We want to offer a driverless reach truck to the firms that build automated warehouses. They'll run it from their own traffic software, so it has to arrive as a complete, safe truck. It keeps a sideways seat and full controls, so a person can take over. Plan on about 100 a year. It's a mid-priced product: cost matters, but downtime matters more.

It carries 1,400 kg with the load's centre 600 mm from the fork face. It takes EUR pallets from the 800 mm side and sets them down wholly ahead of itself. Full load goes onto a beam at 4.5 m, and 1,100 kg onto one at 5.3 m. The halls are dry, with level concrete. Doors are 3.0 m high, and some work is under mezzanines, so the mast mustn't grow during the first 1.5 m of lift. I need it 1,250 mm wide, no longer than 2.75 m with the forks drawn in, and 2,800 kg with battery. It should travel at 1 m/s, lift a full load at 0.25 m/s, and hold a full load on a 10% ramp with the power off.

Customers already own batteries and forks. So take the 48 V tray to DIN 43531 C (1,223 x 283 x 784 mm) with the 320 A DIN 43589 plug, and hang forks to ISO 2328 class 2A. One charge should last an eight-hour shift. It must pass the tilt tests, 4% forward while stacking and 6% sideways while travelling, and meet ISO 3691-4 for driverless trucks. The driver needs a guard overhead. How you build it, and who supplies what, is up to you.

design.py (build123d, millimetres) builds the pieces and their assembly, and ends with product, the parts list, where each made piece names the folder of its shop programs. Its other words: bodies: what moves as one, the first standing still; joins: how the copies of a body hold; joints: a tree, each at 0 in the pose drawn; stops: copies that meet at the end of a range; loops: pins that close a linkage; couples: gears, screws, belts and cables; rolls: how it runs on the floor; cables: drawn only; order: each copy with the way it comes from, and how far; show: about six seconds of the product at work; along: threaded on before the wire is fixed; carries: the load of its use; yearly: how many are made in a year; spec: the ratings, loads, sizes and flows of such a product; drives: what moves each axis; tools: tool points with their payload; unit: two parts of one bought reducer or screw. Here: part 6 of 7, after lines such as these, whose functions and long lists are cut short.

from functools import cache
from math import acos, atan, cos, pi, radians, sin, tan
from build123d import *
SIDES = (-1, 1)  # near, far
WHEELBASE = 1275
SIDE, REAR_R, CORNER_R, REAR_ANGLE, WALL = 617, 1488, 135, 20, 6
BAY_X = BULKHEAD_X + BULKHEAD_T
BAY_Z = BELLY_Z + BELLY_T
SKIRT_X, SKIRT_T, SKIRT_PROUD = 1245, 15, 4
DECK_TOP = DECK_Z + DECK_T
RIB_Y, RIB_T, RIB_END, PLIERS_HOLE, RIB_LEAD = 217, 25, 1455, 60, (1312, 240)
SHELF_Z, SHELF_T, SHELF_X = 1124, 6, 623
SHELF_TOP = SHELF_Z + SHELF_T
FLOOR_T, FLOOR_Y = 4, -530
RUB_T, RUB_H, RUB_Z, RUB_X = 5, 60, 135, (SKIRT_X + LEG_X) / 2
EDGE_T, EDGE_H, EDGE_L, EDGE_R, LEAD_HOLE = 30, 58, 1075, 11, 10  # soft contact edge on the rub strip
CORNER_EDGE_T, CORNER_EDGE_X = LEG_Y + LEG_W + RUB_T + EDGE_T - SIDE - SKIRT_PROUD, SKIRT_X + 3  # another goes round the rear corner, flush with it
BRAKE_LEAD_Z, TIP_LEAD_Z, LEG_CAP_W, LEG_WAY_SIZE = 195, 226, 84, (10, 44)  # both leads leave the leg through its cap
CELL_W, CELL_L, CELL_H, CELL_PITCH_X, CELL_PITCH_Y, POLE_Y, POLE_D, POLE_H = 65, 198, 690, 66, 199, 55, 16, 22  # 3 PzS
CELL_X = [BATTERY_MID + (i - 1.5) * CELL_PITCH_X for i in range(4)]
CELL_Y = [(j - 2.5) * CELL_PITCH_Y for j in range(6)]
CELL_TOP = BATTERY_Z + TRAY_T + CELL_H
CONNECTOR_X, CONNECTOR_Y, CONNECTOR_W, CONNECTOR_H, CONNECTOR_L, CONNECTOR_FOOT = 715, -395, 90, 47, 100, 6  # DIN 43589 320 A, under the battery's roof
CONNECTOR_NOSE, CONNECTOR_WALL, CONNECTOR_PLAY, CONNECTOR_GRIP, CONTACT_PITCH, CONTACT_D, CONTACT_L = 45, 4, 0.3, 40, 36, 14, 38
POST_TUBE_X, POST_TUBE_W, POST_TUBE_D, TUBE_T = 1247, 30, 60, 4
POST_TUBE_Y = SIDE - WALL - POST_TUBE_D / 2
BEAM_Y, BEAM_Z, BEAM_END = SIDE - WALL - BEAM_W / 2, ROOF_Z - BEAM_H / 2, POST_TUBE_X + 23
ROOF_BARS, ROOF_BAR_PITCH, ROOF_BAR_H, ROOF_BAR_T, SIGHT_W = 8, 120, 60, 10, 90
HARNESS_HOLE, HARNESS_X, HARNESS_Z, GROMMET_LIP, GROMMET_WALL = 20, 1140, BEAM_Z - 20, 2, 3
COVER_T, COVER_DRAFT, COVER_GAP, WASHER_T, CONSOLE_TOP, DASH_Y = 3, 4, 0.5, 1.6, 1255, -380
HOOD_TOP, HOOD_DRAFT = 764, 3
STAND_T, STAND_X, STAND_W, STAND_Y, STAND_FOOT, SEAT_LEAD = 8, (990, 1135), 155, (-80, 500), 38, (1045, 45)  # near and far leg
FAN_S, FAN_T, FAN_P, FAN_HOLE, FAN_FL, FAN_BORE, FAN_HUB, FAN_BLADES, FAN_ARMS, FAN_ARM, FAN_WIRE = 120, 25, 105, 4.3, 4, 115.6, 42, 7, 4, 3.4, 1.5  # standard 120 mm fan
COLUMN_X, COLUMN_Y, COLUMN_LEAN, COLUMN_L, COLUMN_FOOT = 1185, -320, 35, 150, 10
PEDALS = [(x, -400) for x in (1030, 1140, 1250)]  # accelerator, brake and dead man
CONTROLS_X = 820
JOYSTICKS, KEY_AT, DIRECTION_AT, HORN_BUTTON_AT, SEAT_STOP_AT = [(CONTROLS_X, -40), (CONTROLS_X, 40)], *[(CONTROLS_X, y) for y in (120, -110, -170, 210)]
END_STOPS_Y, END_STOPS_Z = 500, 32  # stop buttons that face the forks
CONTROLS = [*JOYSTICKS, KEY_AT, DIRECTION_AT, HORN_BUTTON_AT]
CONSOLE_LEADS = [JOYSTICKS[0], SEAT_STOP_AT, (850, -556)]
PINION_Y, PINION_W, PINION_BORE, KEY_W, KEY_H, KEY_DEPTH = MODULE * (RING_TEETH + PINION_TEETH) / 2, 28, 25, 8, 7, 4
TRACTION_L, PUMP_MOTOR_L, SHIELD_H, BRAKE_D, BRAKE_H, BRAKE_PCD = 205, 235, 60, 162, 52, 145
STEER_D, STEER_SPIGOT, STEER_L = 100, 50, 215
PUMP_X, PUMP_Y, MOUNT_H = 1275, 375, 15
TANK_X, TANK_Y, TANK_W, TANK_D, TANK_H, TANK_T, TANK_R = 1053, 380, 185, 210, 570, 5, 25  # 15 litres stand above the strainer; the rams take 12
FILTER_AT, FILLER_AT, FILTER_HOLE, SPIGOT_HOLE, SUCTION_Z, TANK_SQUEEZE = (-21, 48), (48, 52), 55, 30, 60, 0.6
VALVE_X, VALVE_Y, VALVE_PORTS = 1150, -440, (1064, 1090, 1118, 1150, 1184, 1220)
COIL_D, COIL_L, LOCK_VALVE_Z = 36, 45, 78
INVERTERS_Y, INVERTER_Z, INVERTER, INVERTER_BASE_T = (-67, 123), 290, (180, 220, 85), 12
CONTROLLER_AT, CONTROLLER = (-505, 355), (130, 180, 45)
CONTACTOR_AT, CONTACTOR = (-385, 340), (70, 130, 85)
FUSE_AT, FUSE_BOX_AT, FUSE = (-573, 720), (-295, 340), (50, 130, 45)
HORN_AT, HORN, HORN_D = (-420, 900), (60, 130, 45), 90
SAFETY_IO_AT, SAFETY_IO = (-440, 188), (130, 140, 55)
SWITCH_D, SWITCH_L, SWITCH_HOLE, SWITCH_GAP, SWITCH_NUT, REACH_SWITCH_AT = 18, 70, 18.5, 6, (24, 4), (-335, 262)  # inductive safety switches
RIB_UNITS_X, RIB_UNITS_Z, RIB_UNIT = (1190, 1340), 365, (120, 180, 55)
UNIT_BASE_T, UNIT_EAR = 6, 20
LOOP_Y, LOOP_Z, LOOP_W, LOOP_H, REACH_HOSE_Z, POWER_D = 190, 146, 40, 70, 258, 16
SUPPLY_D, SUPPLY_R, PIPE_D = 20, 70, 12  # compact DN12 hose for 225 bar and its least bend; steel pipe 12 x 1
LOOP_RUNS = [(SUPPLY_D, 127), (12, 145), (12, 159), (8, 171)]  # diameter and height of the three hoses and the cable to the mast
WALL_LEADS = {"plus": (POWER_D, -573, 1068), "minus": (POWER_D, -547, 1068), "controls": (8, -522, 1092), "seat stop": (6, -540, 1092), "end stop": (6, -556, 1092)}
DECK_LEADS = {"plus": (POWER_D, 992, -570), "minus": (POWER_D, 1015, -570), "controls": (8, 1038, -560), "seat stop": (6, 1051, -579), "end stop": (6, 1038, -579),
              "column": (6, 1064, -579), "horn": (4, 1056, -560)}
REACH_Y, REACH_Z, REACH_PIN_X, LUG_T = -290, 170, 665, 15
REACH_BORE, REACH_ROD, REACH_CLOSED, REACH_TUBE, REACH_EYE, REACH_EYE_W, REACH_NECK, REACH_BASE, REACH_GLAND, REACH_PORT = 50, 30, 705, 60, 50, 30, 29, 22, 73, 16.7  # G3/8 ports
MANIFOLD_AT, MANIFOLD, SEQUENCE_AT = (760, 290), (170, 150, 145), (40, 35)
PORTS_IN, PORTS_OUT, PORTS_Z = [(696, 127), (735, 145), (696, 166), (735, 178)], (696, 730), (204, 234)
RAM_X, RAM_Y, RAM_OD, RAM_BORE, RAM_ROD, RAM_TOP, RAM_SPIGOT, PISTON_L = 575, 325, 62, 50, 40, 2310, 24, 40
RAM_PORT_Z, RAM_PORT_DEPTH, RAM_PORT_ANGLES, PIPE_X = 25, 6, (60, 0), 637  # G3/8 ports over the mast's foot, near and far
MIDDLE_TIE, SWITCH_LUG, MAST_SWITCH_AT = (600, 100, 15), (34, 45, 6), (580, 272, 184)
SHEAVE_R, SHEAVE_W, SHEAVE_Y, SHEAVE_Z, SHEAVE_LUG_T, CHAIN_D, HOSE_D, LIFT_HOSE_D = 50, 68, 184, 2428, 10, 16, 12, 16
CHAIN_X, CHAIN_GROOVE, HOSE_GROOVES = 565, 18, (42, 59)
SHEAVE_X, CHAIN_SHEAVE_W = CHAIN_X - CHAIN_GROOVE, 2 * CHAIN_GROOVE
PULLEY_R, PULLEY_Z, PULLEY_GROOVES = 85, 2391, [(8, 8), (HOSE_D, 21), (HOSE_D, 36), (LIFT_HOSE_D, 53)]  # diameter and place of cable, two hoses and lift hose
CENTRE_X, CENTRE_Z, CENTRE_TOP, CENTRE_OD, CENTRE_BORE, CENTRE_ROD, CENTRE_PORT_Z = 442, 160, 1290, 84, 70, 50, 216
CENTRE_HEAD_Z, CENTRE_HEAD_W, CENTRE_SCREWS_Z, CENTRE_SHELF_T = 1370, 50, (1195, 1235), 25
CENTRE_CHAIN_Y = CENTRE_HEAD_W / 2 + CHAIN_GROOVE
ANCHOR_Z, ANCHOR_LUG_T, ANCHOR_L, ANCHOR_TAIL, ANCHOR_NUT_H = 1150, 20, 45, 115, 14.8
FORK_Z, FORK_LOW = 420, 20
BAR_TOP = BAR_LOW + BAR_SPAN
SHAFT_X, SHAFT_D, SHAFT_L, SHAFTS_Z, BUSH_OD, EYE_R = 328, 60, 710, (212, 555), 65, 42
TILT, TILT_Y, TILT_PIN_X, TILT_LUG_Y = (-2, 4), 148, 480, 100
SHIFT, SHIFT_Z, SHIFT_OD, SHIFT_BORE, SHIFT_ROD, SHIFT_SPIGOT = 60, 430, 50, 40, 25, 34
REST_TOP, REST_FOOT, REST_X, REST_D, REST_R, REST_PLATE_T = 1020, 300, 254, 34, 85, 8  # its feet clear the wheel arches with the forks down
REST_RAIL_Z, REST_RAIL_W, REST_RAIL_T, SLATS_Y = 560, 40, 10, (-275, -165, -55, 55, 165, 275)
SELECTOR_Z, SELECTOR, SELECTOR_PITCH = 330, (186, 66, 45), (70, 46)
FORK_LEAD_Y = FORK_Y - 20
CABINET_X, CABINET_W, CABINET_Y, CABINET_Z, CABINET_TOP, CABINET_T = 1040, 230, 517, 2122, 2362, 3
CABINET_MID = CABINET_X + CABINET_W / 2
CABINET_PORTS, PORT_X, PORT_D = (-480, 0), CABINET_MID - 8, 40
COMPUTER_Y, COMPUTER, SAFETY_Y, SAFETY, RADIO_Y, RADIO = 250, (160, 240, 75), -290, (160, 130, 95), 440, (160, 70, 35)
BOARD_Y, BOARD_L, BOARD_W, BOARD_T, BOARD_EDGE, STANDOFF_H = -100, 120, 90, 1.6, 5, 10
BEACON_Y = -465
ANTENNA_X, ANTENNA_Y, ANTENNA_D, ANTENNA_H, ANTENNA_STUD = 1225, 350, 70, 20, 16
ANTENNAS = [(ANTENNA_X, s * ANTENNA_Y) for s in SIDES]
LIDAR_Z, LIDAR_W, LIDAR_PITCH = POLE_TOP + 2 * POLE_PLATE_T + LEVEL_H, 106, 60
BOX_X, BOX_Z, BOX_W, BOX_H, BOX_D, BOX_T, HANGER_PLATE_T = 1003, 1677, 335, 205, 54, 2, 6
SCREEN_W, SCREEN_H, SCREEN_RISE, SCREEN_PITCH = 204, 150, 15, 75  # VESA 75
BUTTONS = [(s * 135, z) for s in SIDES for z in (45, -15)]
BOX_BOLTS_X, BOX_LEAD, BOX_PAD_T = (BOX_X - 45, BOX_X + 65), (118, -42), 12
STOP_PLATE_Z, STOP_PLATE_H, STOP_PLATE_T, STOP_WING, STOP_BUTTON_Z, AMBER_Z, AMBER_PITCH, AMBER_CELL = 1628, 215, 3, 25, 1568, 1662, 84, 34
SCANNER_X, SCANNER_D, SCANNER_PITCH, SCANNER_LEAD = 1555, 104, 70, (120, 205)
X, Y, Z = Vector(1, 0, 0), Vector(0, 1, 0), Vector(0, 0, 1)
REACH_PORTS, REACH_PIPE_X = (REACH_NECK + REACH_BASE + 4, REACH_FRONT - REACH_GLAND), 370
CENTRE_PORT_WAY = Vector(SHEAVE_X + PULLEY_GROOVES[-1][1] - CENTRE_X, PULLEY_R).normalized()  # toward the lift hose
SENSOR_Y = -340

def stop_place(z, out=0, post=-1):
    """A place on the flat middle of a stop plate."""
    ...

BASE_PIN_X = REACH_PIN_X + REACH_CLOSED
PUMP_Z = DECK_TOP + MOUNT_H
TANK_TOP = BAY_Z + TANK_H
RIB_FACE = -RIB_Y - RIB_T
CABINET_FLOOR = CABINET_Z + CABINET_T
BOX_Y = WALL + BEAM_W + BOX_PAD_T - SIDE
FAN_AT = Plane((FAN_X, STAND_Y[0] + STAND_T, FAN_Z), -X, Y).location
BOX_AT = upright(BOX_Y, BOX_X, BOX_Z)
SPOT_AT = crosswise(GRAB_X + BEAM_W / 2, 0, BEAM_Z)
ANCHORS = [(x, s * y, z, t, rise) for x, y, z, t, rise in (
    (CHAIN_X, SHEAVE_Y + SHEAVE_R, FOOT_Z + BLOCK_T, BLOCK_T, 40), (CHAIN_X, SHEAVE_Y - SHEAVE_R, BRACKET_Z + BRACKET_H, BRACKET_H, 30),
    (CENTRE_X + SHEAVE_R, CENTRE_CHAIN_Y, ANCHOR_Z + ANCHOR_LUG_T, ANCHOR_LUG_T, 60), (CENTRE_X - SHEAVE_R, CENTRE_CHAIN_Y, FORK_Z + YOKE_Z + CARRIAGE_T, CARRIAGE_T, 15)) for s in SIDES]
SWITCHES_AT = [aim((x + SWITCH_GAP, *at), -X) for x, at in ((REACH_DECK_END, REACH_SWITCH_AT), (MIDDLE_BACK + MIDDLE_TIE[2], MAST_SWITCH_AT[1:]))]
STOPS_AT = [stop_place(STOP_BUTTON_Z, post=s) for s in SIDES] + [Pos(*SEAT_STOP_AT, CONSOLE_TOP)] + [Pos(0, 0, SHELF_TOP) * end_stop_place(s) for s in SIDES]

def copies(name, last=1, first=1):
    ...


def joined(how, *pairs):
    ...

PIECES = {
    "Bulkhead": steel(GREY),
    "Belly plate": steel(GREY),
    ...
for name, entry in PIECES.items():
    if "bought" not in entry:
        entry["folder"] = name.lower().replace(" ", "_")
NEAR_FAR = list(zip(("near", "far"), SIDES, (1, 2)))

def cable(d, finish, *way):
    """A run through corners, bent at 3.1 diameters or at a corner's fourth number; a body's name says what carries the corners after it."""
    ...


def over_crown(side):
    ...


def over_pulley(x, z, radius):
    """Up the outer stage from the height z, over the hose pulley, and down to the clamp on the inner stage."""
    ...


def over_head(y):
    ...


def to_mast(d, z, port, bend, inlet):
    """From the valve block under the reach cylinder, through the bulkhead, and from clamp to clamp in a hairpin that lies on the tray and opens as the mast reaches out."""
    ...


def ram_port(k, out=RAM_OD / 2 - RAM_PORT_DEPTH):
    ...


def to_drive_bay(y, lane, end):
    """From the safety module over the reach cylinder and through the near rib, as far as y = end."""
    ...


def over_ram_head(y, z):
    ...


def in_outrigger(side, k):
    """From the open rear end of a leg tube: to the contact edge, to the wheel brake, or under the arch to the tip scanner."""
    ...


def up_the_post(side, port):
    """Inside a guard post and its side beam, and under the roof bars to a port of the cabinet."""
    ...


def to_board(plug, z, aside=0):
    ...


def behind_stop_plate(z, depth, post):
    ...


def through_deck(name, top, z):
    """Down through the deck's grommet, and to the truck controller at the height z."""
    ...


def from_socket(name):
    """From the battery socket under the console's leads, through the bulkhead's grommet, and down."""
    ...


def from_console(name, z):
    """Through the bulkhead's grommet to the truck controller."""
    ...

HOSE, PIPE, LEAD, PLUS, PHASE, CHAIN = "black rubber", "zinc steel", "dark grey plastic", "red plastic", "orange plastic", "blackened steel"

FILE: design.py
VALVE_FACE, HOSE_Z, POLE_Z, INVERTER_TOP = VALVE_Y + 45, BAY_Z + 22, CELL_TOP + POLE_H, INVERTER_Z + INVERTER[1] / 2 - UNIT_EAR
INVERTER_FACE, CONTACTOR_FACE, CONTROLLER_FACE, FUSE_FACE, SAFETY_IO_FACE = (BAY_X + size[2] for size in (INVERTER, CONTACTOR, CONTROLLER, FUSE, SAFETY_IO))
SAFETY_IO_LOW, SAFETY_IO_TOP = (SAFETY_IO_AT[1] + s * (SAFETY_IO[1] / 2 - UNIT_EAR) for s in SIDES)
CONTACT_Z, CONTACTS_X = SHELF_Z - CONNECTOR_FOOT - CONNECTOR_H / 2, {name: CONNECTOR_X + s * CONTACT_PITCH / 2 for name, s in zip(("plus", "minus"), SIDES)}
PIPE_Z, SWITCH_ENDS = ram_port(0).Z, [(place * Pos(0, 0, -SWITCH_L)).position for place in SWITCHES_AT]
RIB_UNIT_FACE, MANIFOLD_FACE, MANIFOLD_SIDE = RIB_FACE - RIB_UNIT[2], MANIFOLD_AT[0] - MANIFOLD[0] / 2 + 2, MANIFOLD_AT[1] - MANIFOLD[1] / 2 + UNIT_EAR
LANES, HEAD_HOSES = [SHEAVE_X + z for d, z in PULLEY_GROOVES], [CENTRE_HEAD_W / 2 + z for z in HOSE_GROOVES]
POLE_ROW, BOARD_TOP, NEAR_PORT, FAR_PORT = CELL_Y[0] - POLE_Y, CABINET_FLOOR + STANDOFF_H + BOARD_T + 5, *CABINET_PORTS
RAM_PLUG, CHAIN_ENDS = (CENTRE_X + CENTRE_OD / 2 * cos(radians(45)), CENTRE_OD / 2 * sin(radians(45))), [(x, y, z + rise + ANCHOR_L) for x, y, z, t, rise in ANCHORS]
SELECTOR_SIDE, SELECTOR_MID, TILT_TOP = SELECTOR[0] / 2 - 2, FORK_Z + SELECTOR_Z, FORK_Z + SHAFTS_Z[0] + 26
OUTRIGGER_LANES, FILTER_INLET = [(560, RUB_Z), (545, BRAKE_LEAD_Z), (530, TIP_LEAD_Z)], (TANK_X + FILTER_AT[0], TANK_Y + FILTER_AT[1] - 44, TANK_TOP + GROMMET_LIP + 18)
CONTROLS_Y = sorted(y for x, y in CONTROLS)

# Every hose, pipe, chain and cable is drawn as a round run, and a lead of 4 or more holds several cores
# Rails
#   48 V, 300 A: 24 cells, 420 Ah > battery plug and socket, 320 A > main fuse, 300 A > contactor > both inverters, 70 mm2; minus returns from the inverters to the socket
#   The inverters share a limit of 250 A from the battery: the pump has priority, and the truck creeps while it lifts
#   48 V, 50 A: contactor > steering fuse > steering amplifier, 10 mm2.   48 V, 30 A: main fuse > control fuse > converter, 6 mm2.   Minus returns from both to the near inverter
#   24 V, 25 A: converter > truck controller, whose outputs are fused one by one > horn and safety module, which passes on 24 V and CAN to the roof harness, the scanners and the mast's sensors
#   24 V, 12 A, switched in two channels by the safety module: every valve solenoid, the safety lock valve, the three brakes, the contactor coil, and safe torque off of both inverters
#   5 V, 0.2 A: truck controller > pedals, joysticks, handwheel
# Drivers and inputs:
#   traction motor (300 A peak in a phase), its sensors and the fan: near inverter.   Pump motor (400 A peak in a phase) and its sensor: far inverter.   Steering motor and encoder: steering amplifier
#   horn, reach sensor, seat, key and direction switches, horn button: truck controller.   Valve block: told over CAN by the truck controller, and fed by the safety module alone
#   lift, tilt, sideshift and lift pressure sensors, mast switch, sequence and selector valves, pallet camera and fork tip sensors: mast cable, by way of the valve block's terminal box and the manifold's junction box
#   two channels each into the safety controller: both stop buttons on the posts, floor scanner
#   two channels each into the safety module, which is the safety controller's remote end on the roof harness: three stop buttons and the dead man's pedal by way of the terminal strip, both tip scanners,
#     both contact edges with the corner edges in series, the traction motor's safety encoder, the steering encoder, the reach and mast switches, the contactor's mirror contact and the safety lock valve's position switch
#   beacon, amber lamps, spotlight: interface board.   Lidar, radio, touch panel with its four buttons: computer, fed from the safety controller's terminals.   Antennas: radio.   All drivers share one CAN bus
# Safety functions
#   A stop button, a scanner, a contact edge or too high a speed takes the torque off both inverters, opens the contactor, cuts the valves' supply, shuts the lock valve and applies the traction brake
#   The load wheel brakes come on with it while the mast is in and the stages are down, and else 0.5 s later
#   Safe speeds, which also switch the scanners' fields: 1.17 m/s; 0.3 with the mast out, the stages raised or over 5 degrees of steering; 0.15 over 20 degrees; 0.1 with the mast out and the stages raised; without a driver, 0.05 over 5 degrees
CABLES = [
    # BL544 leaf chains
    *[cable(CHAIN_D, CHAIN, "reach", CHAIN_ENDS[k - 1], *over_crown(s), CHAIN_ENDS[k + 1]) for side, s, k in NEAR_FAR],
    *[cable(CHAIN_D, CHAIN, "inner", CHAIN_ENDS[k + 3], *over_head(s * CENTRE_CHAIN_Y), CHAIN_ENDS[k + 5]) for side, s, k in NEAR_FAR],
    # Suction, pressure and return hoses
    cable(28, HOSE, (TANK_X + TANK_W / 2 + GROMMET_LIP + 18, PUMP_Y, BAY_Z + SUCTION_Z), (PUMP_X, PUMP_Y, BAY_Z + SUCTION_Z), (PUMP_X, PUMP_Y, PUMP_Z - 149)),
    cable(SUPPLY_D, HOSE, *[(*corner, SUPPLY_R) for corner in ((PUMP_X - 45, PUMP_Y, PUMP_Z - 100), (1160, PUMP_Y, PUMP_Z - 100), (1160, 290, 150), (1052, 120, 150), (1052, -110, 150),
                                                               (VALVE_PORTS[5], -235, HOSE_Z + 6), (VALVE_PORTS[5], VALVE_FACE, HOSE_Z + 6))]),
    cable(18, HOSE, (VALVE_PORTS[4], VALVE_FACE, HOSE_Z), (VALVE_PORTS[4], -232, HOSE_Z), (1042, -122, HOSE_Z), (1042, 140, HOSE_Z), (1042, 195, 220), (FILTER_INLET[0], 195, 440),
          (FILTER_INLET[0], 195, FILTER_INLET[2]), FILTER_INLET),
    # Reach cylinder
    *[cable(HOSE_D, HOSE, (BASE_PIN_X - x, REACH_Y, REACH_Z + 43), (BASE_PIN_X - x, REACH_Y, REACH_HOSE_Z), (BASE_PIN_X - x, VALVE_Y, REACH_HOSE_Z), (BASE_PIN_X - x, VALVE_Y, 160), (VALVE_X + end, VALVE_Y, 160))
      for x, end in ((REACH_PORTS[0], 100), (REACH_PIPE_X, -100))],
    # DN12 lift hose, two DN6 hoses for tilt and sideshift, and the mast cable; between their clamps a polyethylene spiral binds them and takes the wear
    *[cable(d, finish, *to_mast(d, z, port, bend, inlet))
      for (d, z), finish, port, bend, inlet in zip(LOOP_RUNS, (HOSE, HOSE, HOSE, LEAD), VALVE_PORTS[3::-1], ((1020, -150), (1001, -160), (987, -170), (972, -178)), PORTS_IN)],
    # Each side ram has a pipe of its own, which the sequence valve keeps shut until the centre ram is right out; their oil returns through a check valve.   Oil: HVLP 32
    cable(PIPE_D, PIPE, "reach", (MANIFOLD_FACE, 252, PIPE_Z), (PIPE_X, 252, PIPE_Z), ram_port(0, (PIPE_X - RAM_X) / cos(radians(RAM_PORT_ANGLES[0]))), ram_port(0)),
    cable(PIPE_D, PIPE, "reach", (MANIFOLD_FACE, RAM_Y, PIPE_Z + 20), (MANIFOLD_FACE - 22, RAM_Y, PIPE_Z + 20), ram_port(1, 55), ram_port(1)),
    cable(LIFT_HOSE_D, HOSE, "reach", (PORTS_OUT[1], MANIFOLD_SIDE, PORTS_Z[0]), (PORTS_OUT[1], 45, PORTS_Z[0], 65), (LANES[3], 45, PORTS_Z[0], 65), *over_pulley(LANES[3], PORTS_Z[0], 65),
          (LANES[3], PULLEY_R, CENTRE_PORT_Z, 70), Vector(CENTRE_X, 0, CENTRE_PORT_Z) + CENTRE_PORT_WAY * 53),
    cable(8, LEAD, "reach", (PORTS_OUT[0], MANIFOLD_SIDE, PORTS_Z[1]), (PORTS_OUT[0], 20, PORTS_Z[1]), (LANES[0], 20, PORTS_Z[1]), *over_pulley(LANES[0], PORTS_Z[1], 25),
          (LANES[0], PULLEY_R, 274), (*RAM_PLUG, 274)),
    cable(8, LEAD, "inner", (RAM_PLUG[0], -RAM_PLUG[1], 420), *over_ram_head(-HEAD_HOSES[0], 420)),

    cable(HOSE_D, HOSE, "reach", (PORTS_OUT[0], MANIFOLD_SIDE, PORTS_Z[0]), (PORTS_OUT[0], 85, PORTS_Z[0]), (LANES[1], 45, PORTS_Z[0]), *over_pulley(LANES[1], PORTS_Z[0], 38),
          (LANES[1], PULLEY_R, 257), *over_ram_head(HEAD_HOSES[1], 257)),
    cable(HOSE_D, HOSE, "reach", (PORTS_OUT[1], MANIFOLD_SIDE, PORTS_Z[1]), (PORTS_OUT[1], 0, PORTS_Z[1]), (LANES[2], 0, PORTS_Z[1]), *over_pulley(LANES[2], PORTS_Z[1], 38),
          (LANES[2], PULLEY_R, 242), *over_ram_head(HEAD_HOSES[0], 242)),
    *[cable(7, HOSE, "carriage", (x, s * SELECTOR_SIDE, SELECTOR_MID + 4), (x, s * y, SELECTOR_MID + 4), (x, s * y, TILT_TOP + 26), *bend, f"{side} tilt barrel", (port, s * TILT_Y, TILT_TOP + 26), (port, s * TILT_Y, TILT_TOP))
      for side, s, k in NEAR_FAR for x, y, bend, port in ((350, TILT_Y, [], 400), (338, 128, [(410, s * 128, TILT_TOP + 26)], 458))],
    *[cable(7, HOSE, "carriage", (340, s * 20, SELECTOR_MID + 13), (340, s * 20, SELECTOR_MID + 40), "tilt frame", (SHAFT_X, s * 95, SELECTOR_MID + 40), (SHAFT_X, s * 95, FORK_Z + SHIFT_Z - SHIFT_OD / 2)) for s in SIDES],
    cable(5, LEAD, "carriage", (345, -55, SELECTOR_MID + 13), (345, -55, SELECTOR_MID + 30), (360, -110, SELECTOR_MID + 55), (372, -130, SELECTOR_MID + 70), (372, -130, FORK_Z + 570), (335, -130, FORK_Z + 630), (335, -130, FORK_Z + 790, 80),
          "forks", (282, SENSOR_Y, FORK_Z + 790, 80), (282, SENSOR_Y, FORK_Z + REST_RAIL_Z + REST_RAIL_T + 48)),
    # Fork tip sensors, whose leads come out of the shanks and plug into the camera
    *[cable(4, LEAD, "forks", *[(x, y, FORK_Z + z) for x, y, z in ((REST_X + 1, s * FORK_LEAD_Y, BAR_TOP + 25), (REST_X + 1, s * FORK_LEAD_Y, top), (278, s * FORK_LEAD_Y - 20, top), (278, SENSOR_Y + 32, top))])
      for s, top in zip(SIDES, (590, 605))],
    # Stroke sensors of the reach, side, tilt and sideshift cylinders; the centre ram's lies in the mast cable
    cable(5, LEAD, (1285, REACH_Y - REACH_TUBE / 2, REACH_Z), (1285, -365, REACH_Z), (1285, -365, 290), (1100, -455, 295), (CONTROLLER_FACE, -455, 295)),
    cable(5, LEAD, "reach", (MANIFOLD_FACE, 296, 232), (RAM_X + 29, RAM_Y - 11, 232)),
    cable(4, LEAD, "carriage", (328, SELECTOR_SIDE, SELECTOR_MID + 8), (328, 119, SELECTOR_MID + 8), (328, 119, TILT_TOP + 14), "far tilt barrel", (430, 119, TILT_TOP + 14), (430, 131.5, TILT_TOP - 6)),
    cable(4, LEAD, "carriage", (SHAFT_X, 0, SELECTOR_MID + 13), "tilt frame", (SHAFT_X, 0, FORK_Z + SHIFT_Z - SHIFT_OD / 2)),
    # 48 V; the battery's leads lie on the cells in a hairpin, which pays out the 500 that the tray is drawn, and end in its plug
    *[cable(POWER_D, finish, (pole, POLE_ROW, POLE_Z + 5), (pole, POLE_ROW + 70, POLE_Z + 9), (lane, -330, POLE_Z + 9), (lane, turn_y, POLE_Z + 9), (CONTACTS_X[name], turn_y, POLE_Z + 9),
            (CONTACTS_X[name], turn_y - 70, POLE_Z + 9), (CONTACTS_X[name], CONNECTOR_Y + CONNECTOR_L + 30, CONTACT_Z), (CONTACTS_X[name], CONNECTOR_Y + CONNECTOR_L, CONTACT_Z))
      for name, finish, pole, lane, turn_y in (("plus", PLUS, CELL_X[3], 870, -20), ("minus", HOSE, CELL_X[0], 840, -60))],
    cable(POWER_D, PLUS, *from_socket("plus"), (978, FUSE_AT[0], 930), (955, FUSE_AT[0], 850), (955, FUSE_AT[0], FUSE_AT[1] + 45)),
    cable(POWER_D, PLUS, (955, FUSE_AT[0], FUSE_AT[1] - 45), (955, FUSE_AT[0], 640), (*DECK_LEADS["plus"][1:], 540), (*DECK_LEADS["plus"][1:], 370), (DECK_LEADS["plus"][1], CONTACTOR_AT[0] - 33, 370)),
    *[cable(POWER_D, PLUS, (CONTACTOR_FACE, CONTACTOR_AT[0], z), (1065, CONTACTOR_AT[0], z), (1065, y, z), (INVERTER_FACE, y, z)) for y, z in zip((-114, 76), (310, 332))],
    cable(POWER_D, HOSE, *from_socket("minus"), (978, WALL_LEADS["minus"][1], 800), (*DECK_LEADS["minus"][1:], 640), (*DECK_LEADS["minus"][1:], 420), (1015, -300, 420), (1000, -210, 355), (1000, INVERTERS_Y[0] - 88, 355)),
    cable(POWER_D, HOSE, (975, INVERTERS_Y[0] + 88, 300), (975, INVERTERS_Y[1] - 88, 300)),
    *[cable(14, PHASE, (990, y, INVERTER_TOP), (990, y, 657), (WHEELBASE - 125, y, 657)) for y in (-16, 0, 16)],
    *[cable(14, PHASE, (990, y, INVERTER_TOP), (990, y, z), (1165, y, z), (1165, PUMP_Y - 45, z)) for y, z in ((128, 688), (112, 702), (96, 716))],
    cable(10, PHASE, (1132, -272, 420), (1085, -272, 420), (1085, PINION_Y, 420), (1085, PINION_Y, 620), (WHEELBASE - STEER_D / 2, PINION_Y, 620)),
    *[cable(8, PLUS, (955, CONTACTOR_AT[0] + 33, z), (955, FUSE_BOX_AT[0] - 23, z)) for z in (320, 360)],
    cable(8, PLUS, (FUSE_FACE, -285, 360), (1132, -285, 360)),
    cable(7, PLUS, (FUSE_FACE, -308, 375), (1090, -330, 375), (1347, -330, 375), (1347, RIB_UNIT_FACE, 375)),
    cable(8, HOSE, (INVERTER_FACE, -128, 290), (1082, -128, 290), (1082, -262, 320), (1132, -262, 320)),
    cable(7, HOSE, (RIB_UNITS_X[0] + 58, -270, 330), (RIB_UNITS_X[1] - 58, -270, 330)),
    # 24 V, sensors and CAN in the body
    cable(3, LEAD, *[(FAN_AT * Pos(0, -FAN_S / 2 - drop, FAN_WIRE)).position for drop in (12, 30)], (1002, -18, 550), (1002, -18, INVERTER_TOP)),
    cable(8, LEAD, (1360, RIB_UNIT_FACE, 385), (1360, -340, 385), (1100, -468, 385), (CONTROLLER_FACE, -468, 385)),
    cable(6, LEAD, (CONTROLLER_FACE, -448, 410), (993, -448, 410), (993, -100, 410), (993, -100, INVERTER_TOP)),
    cable(6, LEAD, (975, INVERTERS_Y[0] + 88, 240), (975, INVERTERS_Y[1] - 88, 240)),
    cable(6, LEAD, (CONTROLLER_FACE, -458, 400), (1170, -458, 400), (1170, RIB_UNIT_FACE, 400)),
    cable(6, LEAD, (970, 0, INVERTER_TOP), (970, 0, 673), (WHEELBASE - 125, 0, 673)),
    cable(6, LEAD, (970, 186, INVERTER_TOP), (970, 186, 744), (1162, 345, 744), (1162, 345, PUMP_Z + PUMP_MOTOR_L - SHIELD_H + 44)),
    cable(6, LEAD, (1132, -285, 400), (1072, -285, 400), (1072, 75, 400), (1072, 75, 730), (1180, 100, 730), (WHEELBASE, 100, 724), (WHEELBASE, PINION_Y - 28, 724)),
    *[cable(5, LEAD, (x, y, DECK_TOP + FLOOR_T), (x, y, z), (x, -480, z), (CONTROLLER_FACE, -480, z)) for (x, y), z in zip(PEDALS, (350, 340, 330))],
    cable(4, LEAD, (*SEAT_LEAD, HOOD_TOP), (*SEAT_LEAD, 440), (SEAT_LEAD[0], -440, 440), (SEAT_LEAD[0], -500, 400), (CONTROLLER_FACE, -500, 400)),
    cable(6, LEAD, (COLUMN_X, COLUMN_Y, SHELF_TOP), (COLUMN_X, COLUMN_Y, 1105), *through_deck("column", 1105, 296)),
    cable(4, LEAD, (955, HORN_AT[0], HORN_AT[1] - HORN_D / 2), (955, HORN_AT[0], 825), *through_deck("horn", 800, 332)),
    # Safety module: its supply, CAN and terminal strip; contactor; valve supply and lock valve; safe torque off; traction brake; both encoders; reach and mast switches; outriggers
    cable(10, LEAD, (955, -465, CONTROLLER_AT[1] - CONTROLLER[1] / 2 + UNIT_EAR), (955, -465, SAFETY_IO_TOP)),
    cable(6, LEAD, (955, -405, SAFETY_IO_TOP), (955, -405, CONTACTOR_AT[1] - CONTACTOR[1] / 2 + UNIT_EAR)),
    cable(10, LEAD, (SAFETY_IO_FACE, -468, 190), (VALVE_X - 100, -468, 190)),
    cable(6, LEAD, *[(x, y, BAY_Z + LOCK_VALVE_Z) for x, y in ((SAFETY_IO_FACE, -386), (1030, -386), (1070, -368), (VALVE_PORTS[3] - COIL_D / 2, -368))]),
    cable(5, LEAD, *to_drive_bay(-386, 1029, -60), (INVERTER_FACE, -60, 279)),
    cable(5, LEAD, (975, INVERTERS_Y[0] + 88, 265), (975, INVERTERS_Y[1] - 88, 265)),
    cable(6, LEAD, *to_drive_bay(-396, 1036, -10), (1036, -10, 500), (1036, 30, 600), (1036, 30, 720), (WHEELBASE - BRAKE_D / 2 + 6, 30, 720)),
    cable(6, LEAD, *to_drive_bay(-416, 1052, -10), (1052, -10, 500), (1052, 34, 600), (1052, 34, 673), (WHEELBASE - 125, 34, 673)),
    cable(5, LEAD, *to_drive_bay(-406, 1044, 95), (1044, 95, 440), (1060, 62, 560), (1060, 62, 730), (1180, 88, 730), (WHEELBASE + 15, 88, 724), (WHEELBASE + 15, PINION_Y - 24, 724)),
    cable(4, LEAD, SWITCH_ENDS[0], (972, *REACH_SWITCH_AT), (972, -386, REACH_SWITCH_AT[1]), (972, -386, SAFETY_IO_TOP)),
    cable(4, LEAD, "reach", SWITCH_ENDS[1], SWITCH_ENDS[1] + X * 15, (MANIFOLD_FACE - 15, 290, MAST_SWITCH_AT[2]), (MANIFOLD_FACE, 290, MAST_SWITCH_AT[2])),
    *[cable(5, LEAD, (SAFETY_IO_FACE, -497, 150 + 25 * k), (1020, -497, 150 + 25 * k), (1200, -497, z), (1275, -497, z), *in_outrigger(-1, k)) for k, (y, z) in enumerate(OUTRIGGER_LANES)],
    *[cable(5, LEAD, (942, 8 * k - 450, SAFETY_IO_LOW), *[(x, y, BAY_Z + 3 + 5 * k) for x, y in ((942, 8 * k - 450), (960, -340), (960, 215), (1160, 236), (1275, 440 - 15 * k))], (1275, 500 - 15 * k, z),
            *in_outrigger(1, k)) for k, (y, z) in enumerate(OUTRIGGER_LANES)],
    # Each corner edge is linked to the contact edge beside it
    *[cable(4, LEAD, (RUB_X + EDGE_L / 2, s * (SIDE + SKIRT_PROUD + 8), RUB_Z), (CORNER_EDGE_X, s * (SIDE + SKIRT_PROUD + 8), RUB_Z)) for s in SIDES],
    # Console: its controls are linked from one to the next, and so are its two stop buttons
    *[cable(4, LEAD, (CONTROLS_X, a + 11, CONSOLE_TOP - 22), (CONTROLS_X, b - 11, CONSOLE_TOP - 22)) for a, b in zip(CONTROLS_Y, CONTROLS_Y[1:])],
    cable(8, LEAD, (*JOYSTICKS[0], CONSOLE_TOP - 30), (*JOYSTICKS[0], 1092), (CONTROLS_X, *WALL_LEADS["controls"][1:]), *from_console("controls", 345)),
    cable(6, LEAD, (*SEAT_STOP_AT, CONSOLE_TOP - 44), (*SEAT_STOP_AT, 1102), (805, 150, 1102), (805, *WALL_LEADS["seat stop"][1:]), *from_console("seat stop", 308)),
    cable(6, LEAD, *[(STOPS_AT[4] * Pos(0, 0, -k)).position for k in (44, 72)], (690, 420, 1160), (CONTROLS_X, 290, CONSOLE_TOP - 36), (CONTROLS_X, SEAT_STOP_AT[1] + 11, CONSOLE_TOP - 36)),
    cable(6, LEAD, (STOPS_AT[3] * Pos(0, 0, -44)).position, (700, -END_STOPS_Y, 1156), (740, CONSOLE_LEADS[2][1], 1156), (*CONSOLE_LEADS[2], 1156), (*CONSOLE_LEADS[2], WALL_LEADS["end stop"][2]), *from_console("end stop", 320)),
    # Self-driving kit
    cable(12, LEAD, (960, -492, SAFETY_IO_TOP), (960, -492, 276), (POST_TUBE_X, -492, 276), (POST_TUBE_X, -POST_TUBE_Y, 276), *up_the_post(-1, NEAR_PORT - 8), (HARNESS_X, NEAR_PORT - 8, 2180),
          (HARNESS_X, SAFETY_Y - SAFETY[1] / 2, 2180)),
    cable(6, LEAD, (SCANNER_X, SCANNER_D / 2, SCANNER_LEAD[1]), (SCANNER_X, 126, SCANNER_LEAD[1]), (1455, 117, SCANNER_LEAD[1]), (1420, 190, SCANNER_LEAD[1]), (RIB_LEAD[0], 190, RIB_LEAD[1]), (RIB_LEAD[0], 290, RIB_LEAD[1]),
          (POST_TUBE_X, 290, 290), (POST_TUBE_X, POST_TUBE_Y, 320), *up_the_post(1, FAR_PORT + 8), (HARNESS_X, FAR_PORT + 8, 2205), (HARNESS_X, SAFETY_Y + SAFETY[1] / 2, 2205)),
    *[cable(6, LEAD, *behind_stop_plate(STOP_BUTTON_Z, 44, s), behind_stop_plate(1985, 0, s)[1], (1158, y, 1985), (1158, y, 2160), (1158, SAFETY_Y + s * SAFETY[1] / 2, 2160))
      for s, y in zip(SIDES, (NEAR_PORT - 4, FAR_PORT + 6))],
    *[cable(4, LEAD, *[stop_place(z, out, s).position for z, out in ((AMBER_Z, 0), (AMBER_Z, -60), (1996, -60))], (x, y, 1996), (x, y, 2240), *to_board("amber", 2240, 2.5 * s))
      for s, x, y in zip(SIDES, (1150, 1146), (NEAR_PORT + 12, FAR_PORT - 1))],
    cable(5, LEAD, (CABINET_MID, BEACON_Y, CABINET_TOP - 16), (CABINET_MID, BEACON_Y, 2280), *to_board("beacon", 2280)),
    cable(5, LEAD, SPOT_AT.position, (1300, 0, BEAM_Z), (1152, FAR_PORT - 8, BEAM_Z), (1152, FAR_PORT - 8, 2185), *to_board("spot", 2185)),
    cable(6, LEAD, (1123, SAFETY_Y + SAFETY[1] / 2, 2180), *to_board("safety", 2180)),
    cable(7, LEAD, (1218, SAFETY_Y + SAFETY[1] / 2, 2175), (1218, COMPUTER_Y - COMPUTER[1] / 2, 2175)),
    cable(6, LEAD, (1123, COMPUTER_Y - COMPUTER[1] / 2, 2170), *to_board("computer", 2170)),
    cable(6, LEAD, (CABINET_MID, COMPUTER_Y + COMPUTER[1] / 2, 2145), (CABINET_MID, RADIO_Y - RADIO[1] / 2, 2145)),
    *[cable(5, LEAD, (x, y, CABINET_TOP - ANTENNA_STUD), (x, y, z), (port, RADIO_Y, z), (port, RADIO_Y, CABINET_FLOOR + RADIO[2])) for (x, y), z, port in zip(ANTENNAS, (2300, 2280), (1210, 1190))],
    cable(8, LEAD, (CABINET_MID, 0, LIDAR_Z), (CABINET_MID, 0, 2290), (1200, 60, 2220), (1200, 60, 2160), (1200, COMPUTER_Y - COMPUTER[1] / 2, 2160)),
    cable(6, LEAD, *[(BOX_AT * Pos(x, BOX_LEAD[1], z)).position for x, z in ((SCREEN_W / 2 - 8, 14), (BOX_LEAD[0], 14), (BOX_LEAD[0], -30))], (1121, BOX_Y + 30, 1960), (1133, NEAR_PORT + 5, 1960),
          (1133, NEAR_PORT + 5, 2135), (1115, NEAR_PORT + 5, 2260), (1100, 90, 2260), (1100, 90, 2150), (1100, COMPUTER_Y - COMPUTER[1] / 2, 2150)),
    *[cable(2, core, *[(BOX_AT * Pos(u, y + 5 * s, z)).position for u, z in ((x, BOX_D - 34), (x, 8), (x / abs(x) * (SCREEN_W / 2 - 8), 8))]) for x, y in BUTTONS for s, core in zip(SIDES, (LEAD, PLUS))],
]

product = {
    "name": "Driverless reach truck",
    "yearly": 100,
    "pieces": PIECES,
    "bodies": {
        "chassis": [],
        "near wheel": ["Wheel centre-1", "Load tyre-1", "Wheel bearing outer-1", "Wheel bearing outer-3", "Hub cap-1", "Wheel brake disc-1", *copies("Drive pin", 3)],
        "far wheel": ["Wheel centre-2", "Load tyre-2", "Wheel bearing outer-2", "Wheel bearing outer-4", "Hub cap-2", "Wheel brake disc-2", *copies("Drive pin", 6, 4)],
        "steering head": ["Slewing inner ring-1", *copies("Ring gear screw", 12), "Ring gear-1", "Gearbox-1", *copies("Taper cup", 2), "Gearbox seal-1"],
        "traction rotor": ["Gearbox input-1", "Input coupling-1", "Traction rotor-1", "Brake disc-1"],
        "layshaft": ["Gearbox layshaft-1"],
        "drive wheel": ["Gearbox output-1", "Drive rim-1", "Drive tyre-1", *copies("Wheel bolt", 5)],
        "pinion": ["Steering shaft-1", "Steering pinion-1", *copies("Pinion key", 2), "Circlip-5"],
        "reach": [*copies("Reach plate", 2), "Reach deck-1", "Mast ledge-1", *copies("Battery carrier", 2), *copies("Rod lug", 2), *copies("Reach stub", 4), "Reach pin-2", "Mast manifold-1",
            *copies("Manifold screw", 4), *copies("Outer rail", 2), "Mast foot-1", *copies("Mast tie", 2), *copies("Head plate", 2), "Head tie-1", *copies("Mast shim", 2),
            *copies("Mast bolt", 16), *copies("Side ram", 2), *copies("Large washer", 2), *copies("Ram bolt", 2), *copies("Reach roller", 4), *copies("Chain anchor", 2),
            *copies("Anchor nut", 2), *copies("Anchor lock nut", 2), "Circlip-2", *copies("Hatch plug", 2), *copies("Mast dowel", 8), *copies("Tie screw", 4), *copies("Wear plug", 8),
            "Clamp lug-2", "Loop clamp-2", *copies("Loop screw", 4, 3), "Switch lug-1", "Safety switch-2", *copies("Switch nut", 4, 3)],
        "reach barrel": ["Reach barrel-1"],
        "reach rod": ["Reach rod-1"],
        "middle": [*copies("Side ram rod", 2), *copies("Large washer", 4, 3), *copies("Ram bolt", 4, 3), "Near stage rail-1", "Far stage rail-1", *copies("Roller stub", 4),
            *copies("Combined roller", 4), "Middle tie-1", "Crown-1", *copies("Sheave lug", 4), *copies("Chain sheave hub", 2), *copies("Chain pin", 2), *copies("Sheave circlip", 2),
            *copies("Pulley lug", 2), "Hose pulley hub-1", "Sheave pin-1", "Sheave circlip-4", *copies("Stage stop", 2), *copies("Wear plug", 16, 9)],
        "inner": ["Near stage rail-2", "Far stage rail-2", *copies("Roller stub", 8, 5), *copies("Combined roller", 8, 5), "Inner foot tie-1", "Inner waist tie-1", "Inner top tie-1",
            "Ram shelf-1", *copies("Anchor lug", 2), *copies("Chain bracket", 2), *copies("Bracket bolt", 8), "Centre ram-1", *copies("Centre ram bolt", 2), *copies("Chain anchor", 6, 3),
            *copies("Anchor nut", 6, 3), *copies("Anchor lock nut", 6, 3), *copies("Rail stop screw", 2), "Hose clamp-1", *copies("Clamp screw", 2)],
        "carriage": [*copies("Roller stub", 12, 9), *copies("Combined roller", 12, 9), *copies("Chain anchor", 8, 7), *copies("Anchor nut", 8, 7), *copies("Anchor lock nut", 8, 7),
            *copies("Circlip", 4, 3), *copies("Carriage cheek", 2), "Chain yoke-1", "Lower cross bar-1", "Upper cross bar-1", *copies("Tilt lug", 2), *copies("Pivot bush", 2),
            *copies("Tilt pin", 2), "Selector valve-1", *copies("Selector screw", 4)],
        "ram head": [*copies("Sheave hub", 2), "Centre ram rod-1", "Head pin-1", "Sheave circlip-3"],
        "near crown sheave": ["Chain sheave-1"],
        "far crown sheave": ["Chain sheave-2"],
        "hose pulley": ["Hose pulley-1"],
        "near head sheave": ["Sheave-1"],
        "far head sheave": ["Sheave-2"],
        "near tilt barrel": ["Tilt barrel-1"],
        "far tilt barrel": ["Tilt barrel-2"],
        "near tilt rod": ["Tilt rod-1"],
        "far tilt rod": ["Tilt rod-2"],
        "tilt frame": [*copies("Tilt shaft", 2), *copies("Tilt arm", 2), *copies("Arm screw", 4), "Shift barrel-1"],
        "forks": ["Shift rod-1", *copies("Shift bolt", 2), *copies("Hanger", 2), *copies("Slide bush", 4), "Upper fork bar-1", "Lower fork bar-1", *copies("Fork", 2),
            *copies("Fork latch", 2), "Rest hoop-1", *copies("Hoop plug", 2), *copies("Rest plate", 2), "Rest rail-1", *copies("Rest slat", 6), *copies("Rest bolt", 8), "Pallet camera-1",
            *copies("Camera screw", 2)],
        "handwheel": ["Handwheel-1"],
    },
    "joins": [  # welds are MAG fillets, made before the powder coat; all screws in steel are set with thread-locking adhesive
        *joined("weld", ("Bulkhead-1", "Belly plate-1"), ("Bulkhead-1", "Deck-1"), ("Bulkhead-1", "Rib-1"), ("Bulkhead-1", "Rib-2"), ("Bulkhead-1", "Leg tube-1"), ("Bulkhead-1",
            "Leg tube-2"), ("Bulkhead-1", "Reach channel-1"), ("Bulkhead-1", "Reach channel-2"), ("Bulkhead-1", "Near side panel-1"), ("Bulkhead-1", "Far side panel-1"), ("Bulkhead-1",
            "Battery bearer-1"), ("Bulkhead-1", "Battery bearer-2"), ("Bulkhead-1", "Dash shelf-1"), ("Bulkhead-1", "Battery pad-1"), ("Bulkhead-1", "Battery pad-2")),
        *joined("weld", ("Belly plate-1", "Skirt-1"), ("Belly plate-1", "Rib-1"), ("Belly plate-1", "Rib-2"), ("Belly plate-1", "Leg tube-1"), ("Belly plate-1", "Leg tube-2"),
            ("Belly plate-1", "Cylinder lug-1"), ("Belly plate-1", "Cylinder lug-2")),
        *joined("weld", ("Deck-1", "Rib-1"), ("Deck-1", "Rib-2"), ("Deck-1", "Near side panel-1"), ("Deck-1", "End panel-1"), ("Deck-1", "Far side panel-1"), ("Deck-1", "Post tube-1"),
            ("Deck-1", "Post tube-2"), ("Deck-1", "Grab tube-1"), ("Deck-1", "Grab tube-2")),
        *joined("weld", ("Skirt-1", "Near side panel-1"), ("Skirt-1", "End panel-1"), ("Skirt-1", "Far side panel-1")),
        *joined("weld", ("End panel-1", "Near side panel-1"), ("End panel-1", "Far side panel-1")),
        *joined("weld", ("Near post-1", "Near side panel-1"), ("Near post-1", "Post tube-1"), ("Near post-1", "Dash shelf-1"), ("Near post-1", "Roof plate-1")),
        *joined("weld", ("Far post-1", "Far side panel-1"), ("Far post-1", "Post tube-2"), ("Far post-1", "Seat trim-1"), ("Far post-1", "Roof plate-1")),
        *joined("weld", ("Leg tube-1", "Reach channel-1"), ("Leg tube-2", "Reach channel-2"), ("Leg tube-1", "Leg cap-1"), ("Leg tube-2", "Leg cap-2"), ("Leg tube-1", "Rub strip-1"),
            ("Leg tube-2", "Rub strip-2"), ("Leg tube-1", "Wheel plate-1"), ("Leg tube-2", "Wheel plate-2"), ("Leg tube-1", "Battery bearer-1"), ("Leg tube-2", "Battery bearer-2")),
        *joined("weld", ("Wheel plate-1", "Reach channel-1"), ("Wheel plate-2", "Reach channel-2"), ("Wheel plate-1", "Wheel arch-1"), ("Wheel plate-2", "Wheel arch-2")),
        *joined("weld", ("Arch cheek-1", "Reach channel-1"), ("Arch cheek-2", "Reach channel-2"), ("Arch cheek-1", "Wheel arch-1"), ("Arch cheek-2", "Wheel arch-2")),
        *joined("weld", ("Battery bearer-1", "Bearer cap-1"), ("Battery bearer-2", "Bearer cap-2"), ("Battery bearer-1", "Battery cheek-1"), ("Battery bearer-2", "Far battery cheek-1")),
        *joined("weld", ("Belly plate-1", "Counterweight-1"), ("Counterweight-1", "Counterweight-2"), ("Belly plate-1", "Far counterweight-1"), ("Far counterweight-1", "Far counterweight-2")),
        *joined("weld", ("Leg tube-1", "Flank weight-1"), ("Leg tube-2", "Flank weight-2"), ("Leg tube-2", "Flank weight-3"), ("Bulkhead-1", "Flank weight-3")),
        *joined("weld", ("Bulkhead-1", "Hose tray-1"), ("Bulkhead-1", "Clamp lug-1"), ("Reach deck-1", "Clamp lug-2"), ("Mast foot-1", "Switch lug-1")),
        *joined("weld", *[(plate, keeper) for plate in ("Bulkhead-1", "Battery roof-1") for keeper in copies("Battery keeper", 2)]),
        *joined("weld", ("Reach stop-1", "Tip guard-1"), ("Reach stop-1", "Tip guard-2"), ("Reach stop-2", "Tip guard-3"), ("Reach stop-2", "Tip guard-4")),
        *joined("weld", ("Battery roof-1", "Dash shelf-1")),
        *joined("weld", ("Side beam-1", "Post tube-1"), ("Side beam-1", "Beam cap-1"), ("Side beam-1", "Beam pad-1"), ("Side beam-1", "Roof plate-1")),
        *joined("weld", ("Far side beam-1", "Post tube-2"), ("Far side beam-1", "Beam cap-2"), ("Far side beam-1", "Roof plate-1")),
        *joined("weld", ("Roof plate-1", "Rear beam-1"), ("Roof plate-1", "Grab tube-1"), ("Roof plate-1", "Grab tube-2"), ("Rear beam-1", "Grab tube-1"), ("Rear beam-1", "Grab tube-2")),
        *joined("weld", ("Front beam-1", "Side beam-1"), ("Front beam-1", "Far side beam-1"), ("Front beam-1", "Roof plate-1")),
        *joined("weld", *[(bar, carrier) for bar in copies("Roof bar", ROOF_BARS) for carrier in ("Front beam-1", "Rear beam-1", "Roof plate-1")]),
        *joined("weld", ("Tray end-1", "Tray wall-1"), ("Tray end-1", "Tray wall-2"), ("Tray end-2", "Tray wall-1"), ("Tray end-2", "Tray wall-2"), ("Tray end-1", "Tray floor-1"),
            ("Tray end-2", "Tray floor-1")),
        *joined("weld", ("Tray wall-1", "Tray floor-1"), ("Tray wall-2", "Tray floor-1"), ("Tray wall-1", "Draw lug-1"), ("Tray wall-1", "Draw lug-2")),
        *joined("weld", ("Reach plate-1", "Reach deck-1"), ("Reach plate-2", "Reach deck-1"), ("Reach plate-1", "Mast ledge-1"), ("Reach plate-2", "Mast ledge-1"), ("Reach plate-1",
            "Reach stub-1"), ("Reach plate-1", "Reach stub-2"), ("Reach plate-2", "Reach stub-3"), ("Reach plate-2", "Reach stub-4"), ("Reach plate-1", "Battery carrier-1"), ("Reach plate-2",
            "Battery carrier-2")),
        *joined("weld", ("Reach deck-1", "Rod lug-1"), ("Reach deck-1", "Rod lug-2")),
        *joined("weld", ("Outer rail-1", "Mast foot-1"), ("Outer rail-2", "Mast foot-1"), ("Outer rail-1", "Mast tie-1"), ("Outer rail-1", "Mast tie-2"), ("Outer rail-2", "Mast tie-1"),
            ("Outer rail-2", "Mast tie-2"), ("Outer rail-1", "Head plate-1"), ("Outer rail-2", "Head plate-2")),
        *joined("weld", ("Head plate-1", "Head tie-1"), ("Head plate-2", "Head tie-1"), ("Outer rail-1", "Hatch plug-1"), ("Outer rail-2", "Hatch plug-2")),
        *joined("weld", ("Near stage rail-1", "Roller stub-1"), ("Near stage rail-1", "Roller stub-2"), ("Near stage rail-2", "Roller stub-5"), ("Near stage rail-2", "Roller stub-6"),
            ("Near stage rail-1", "Middle tie-1"), ("Near stage rail-1", "Crown-1"), ("Near stage rail-2", "Inner foot tie-1"), ("Near stage rail-2", "Inner waist tie-1"),
            ("Near stage rail-2", "Inner top tie-1")),
        *joined("weld", ("Far stage rail-1", "Roller stub-3"), ("Far stage rail-1", "Roller stub-4"), ("Far stage rail-2", "Roller stub-7"), ("Far stage rail-2", "Roller stub-8"),
            ("Far stage rail-1", "Middle tie-1"), ("Far stage rail-1", "Crown-1"), ("Far stage rail-2", "Inner foot tie-1"), ("Far stage rail-2", "Inner waist tie-1"), ("Far stage rail-2",
            "Inner top tie-1")),
        *joined("weld", *[("Crown-1", name) for name in copies("Sheave lug", 4) + copies("Pulley lug", 2) + copies("Stage stop", 2)]),
        *joined("weld", ("Inner foot tie-1", "Ram shelf-1")),
        *joined("weld", ("Inner waist tie-1", "Anchor lug-1"), ("Inner waist tie-1", "Anchor lug-2")),
        *joined("weld", ("Carriage cheek-1", "Chain yoke-1"), ("Carriage cheek-2", "Chain yoke-1"), ("Carriage cheek-1", "Lower cross bar-1"), ("Carriage cheek-2", "Lower cross bar-1"),
            ("Carriage cheek-1", "Upper cross bar-1"), ("Carriage cheek-2", "Upper cross bar-1"), ("Carriage cheek-1", "Roller stub-9"), ("Carriage cheek-1", "Roller stub-10"),
            ("Carriage cheek-2", "Roller stub-11"), ("Carriage cheek-2", "Roller stub-12")),
        *joined("weld", ("Chain yoke-1", "Lower cross bar-1"), ("Chain yoke-1", "Tilt lug-1"), ("Chain yoke-1", "Tilt lug-2")),
        *joined("weld", ("Hanger-1", "Upper fork bar-1"), ("Hanger-2", "Upper fork bar-1"), ("Hanger-1", "Lower fork bar-1"), ("Hanger-2", "Lower fork bar-1")),
        *joined("weld", ("Rest plate-1", "Rest hoop-1"), ("Rest plate-2", "Rest hoop-1"), ("Rest plate-1", "Rest rail-1"), ("Rest plate-2", "Rest rail-1")),
        *joined("weld", ("Rest slat-1", "Rest hoop-1"), ("Rest slat-2", "Rest hoop-1"), ("Rest slat-3", "Rest hoop-1"), ("Rest slat-4", "Rest hoop-1"), ("Rest slat-5", "Rest hoop-1"),
            ("Rest slat-6", "Rest hoop-1"), ("Rest slat-1", "Rest rail-1"), ("Rest slat-2", "Rest rail-1"), ("Rest slat-3", "Rest rail-1"), ("Rest slat-4", "Rest rail-1"), ("Rest slat-5",
            "Rest rail-1"), ("Rest slat-6", "Rest rail-1")),
        *joined("weld", ("Shield foot-1", "Shield rim-1")),
        *joined("weld", ("Cabinet-1", "Cabinet floor-1"), ("Cabinet-1", "Cabinet near end-1"), ("Cabinet-1", "Cabinet far end-1")),
        *joined("weld", ("Cabinet floor-1", "Cabinet near end-1"), ("Cabinet floor-1", "Cabinet far end-1")),
        *joined("weld", ("Pole-1", "Pole flange-1"), ("Pole-1", "Pole flange-2")),
        *joined("weld", ("Nose wall-1", "Nose top-1"), ("Nose wall-1", "Nose floor-1")),
        *joined("press", ("Wheel centre-1", "Load tyre-1"), ("Wheel centre-2", "Load tyre-2"), *[(f"Wheel centre-{(k + 2) // 3}", f"Drive pin-{k}") for k in range(1, 7)]),
        *joined("press", *[(f"{name}-{(k + 3) // 4}", f"Mast dowel-{k}") for name in ("Reach plate", "Outer rail") for k in range(1, 9)]),
        *joined("glue", ("Rub strip-1", "Contact edge-1"), ("Rub strip-2", "Contact edge-2"), ("Skirt-1", "Corner edge-1"), ("Skirt-1", "Corner edge-2")),
        *joined("press", ("Wheel centre-1", "Wheel bearing outer-1"), ("Wheel centre-1", "Wheel bearing outer-3"), ("Wheel centre-2", "Wheel bearing outer-2"), ("Wheel centre-2",
            "Wheel bearing outer-4"), ("Wheel centre-1", "Hub cap-1"), ("Wheel centre-2", "Hub cap-2")),
        # Only the inner ring of a roller is pressed on; its outer ring rolls in the rail
        *joined("press", ("Combined roller-1", "Roller stub-1"), ("Combined roller-2", "Roller stub-2"), ("Combined roller-3", "Roller stub-3"), ("Combined roller-4", "Roller stub-4"),
            ("Combined roller-5", "Roller stub-5"), ("Combined roller-6", "Roller stub-6"), ("Combined roller-7", "Roller stub-7"), ("Combined roller-8", "Roller stub-8"),
            ("Combined roller-9", "Roller stub-9"), ("Combined roller-10", "Roller stub-10"), ("Combined roller-11", "Roller stub-11"), ("Combined roller-12", "Roller stub-12"),
            ("Reach roller-1", "Reach stub-1"), ("Reach roller-2", "Reach stub-2"), ("Reach roller-3", "Reach stub-3"), ("Reach roller-4", "Reach stub-4")),
        *joined("press", *[(rail, plug) for k, rail in enumerate([*copies("Outer rail", 2), "Near stage rail-1", "Far stage rail-1"]) for plug in copies("Wear plug", 4 * k + 4, 4 * k + 1)]),
        *joined("press", ("Pivot bush-1", "Carriage cheek-1"), ("Pivot bush-2", "Carriage cheek-2")),
        *joined("press", ("Slide bush-1", "Hanger-1"), ("Slide bush-2", "Hanger-2"), ("Slide bush-3", "Hanger-1"), ("Slide bush-4", "Hanger-2")),
        *joined("press", ("Oil tank-1", "Filter grommet-1"), ("Oil tank-1", "Spigot grommet-1"), ("Oil tank-1", "Filter grommet-2")),
        *joined("press", ("Filter grommet-1", "Return filter-1")),
        *joined("press", ("Spigot grommet-1", "Filler cap-1"), ("Filter grommet-2", "Suction spigot-1")),
        *joined("press", ("Cell-1", "Cell link-1"), ("Cell-2", "Cell link-1"), ("Cell-2", "Cell link-2"), ("Cell-3", "Cell link-2"), ("Cell-3", "Cell link-3"), ("Cell-4", "Cell link-3"),
            ("Cell-4", "Cell link-4"), ("Cell-5", "Cell link-4"), ("Cell-5", "Cell link-5"), ("Cell-6", "Cell link-5"), ("Cell-7", "Cell link-6"), ("Cell-8", "Cell link-6"), ("Cell-8",
            "Cell link-7"), ("Cell-9", "Cell link-7"), ("Cell-9", "Cell link-8"), ("Cell-10", "Cell link-8"), ("Cell-10", "Cell link-9"), ("Cell-11", "Cell link-9"), ("Cell-11",
            "Cell link-10"), ("Cell-12", "Cell link-10"), ("Cell-13", "Cell link-11"), ("Cell-14", "Cell link-11"), ("Cell-14", "Cell link-12"), ("Cell-15", "Cell link-12"), ("Cell-15",
            "Cell link-13"), ("Cell-16", "Cell link-13"), ("Cell-16", "Cell link-14"), ("Cell-17", "Cell link-14"), ("Cell-17", "Cell link-15"), ("Cell-18", "Cell link-15"), ("Cell-19",
            "Cell link-16"), ("Cell-20", "Cell link-16"), ("Cell-20", "Cell link-17"), ("Cell-21", "Cell link-17"), ("Cell-21", "Cell link-18"), ("Cell-22", "Cell link-18"), ("Cell-22",
            "Cell link-19"), ("Cell-23", "Cell link-19"), ("Cell-23", "Cell link-20"), ("Cell-24", "Cell link-20"), ("Cell-6", "Row link-1"), ("Cell-7", "Row link-2"), ("Cell-12",
            "Row link-1"), ("Cell-13", "Row link-2"), ("Cell-18", "Row link-3"), ("Cell-24", "Row link-3")),
        *joined("press", ("Battery socket-1", "Battery plug-1")),  # its sprung contacts grip

        *joined("press", ("Cable grommet-1", "Deck-1"), ("Cable grommet-2", "Deck-1"), ("Cable grommet-3", "Rib-2"), ("Cable grommet-4", "Battery roof-1"), ("Cable grommet-5",
            "Battery roof-1"), ("Cable grommet-6", "Battery roof-1"), ("Cable grommet-7", "Dash shelf-1"), ("Cable grommet-8", "Side beam-1"), ("Cable grommet-10", "Side beam-1"),
            ("Cable grommet-9", "Far side beam-1"), ("Cable grommet-11", "Far side beam-1"), ("Cable grommet-12", "Rear beam-1"), ("Cable grommet-13", "Seat stand-1"), ("Cable grommet-14",
            "Pole flange-1"), ("Cable grommet-15", "Pole flange-2"), ("Cable grommet-16", "Level plate-1"), ("Cable grommet-17", "Panel hanger-1")),
        *joined("press", ("Loop grommet-1", "Bulkhead-1"), ("Wall grommet-1", "Bulkhead-1"), ("Deck grommet-1", "Deck-1"), ("Leg grommet-1", "Leg cap-1"), ("Leg grommet-2", "Leg cap-2")),
        *joined("press", ("Beam plug-1", "Side beam-1"), ("Beam plug-2", "Far side beam-1")),
        *joined("press", ("Clinch nut-1", "Cabinet near end-1"), ("Clinch nut-2", "Cabinet near end-1"), ("Clinch nut-3", "Cabinet far end-1"), ("Clinch nut-4", "Cabinet far end-1")),
        *joined("press", ("Port grommet-1", "Cabinet floor-1"), ("Port grommet-2", "Cabinet floor-1")),
        *joined("press", ("Hoop plug-1", "Rest hoop-1"), ("Hoop plug-2", "Rest hoop-1")),
        *joined("snap", ("Circlip-1", "Reach pin-1"), ("Circlip-2", "Reach pin-2"), ("Circlip-3", "Tilt pin-1"), ("Circlip-4", "Tilt pin-2"), ("Circlip-5", "Steering shaft-1")),
        *joined("snap", ("Sheave circlip-1", "Chain pin-1"), ("Sheave circlip-2", "Chain pin-2"), ("Sheave circlip-3", "Head pin-1"), ("Sheave circlip-4", "Sheave pin-1")),
        *joined("glue", ("Touch glass-1", "Touch panel-1")),
        *joined("rests", ("Oil tank-1", "Belly plate-1")),
        *joined("rests", ("Tray floor-1", "Battery bearer-1"), ("Tray floor-1", "Battery bearer-2")),
    ],
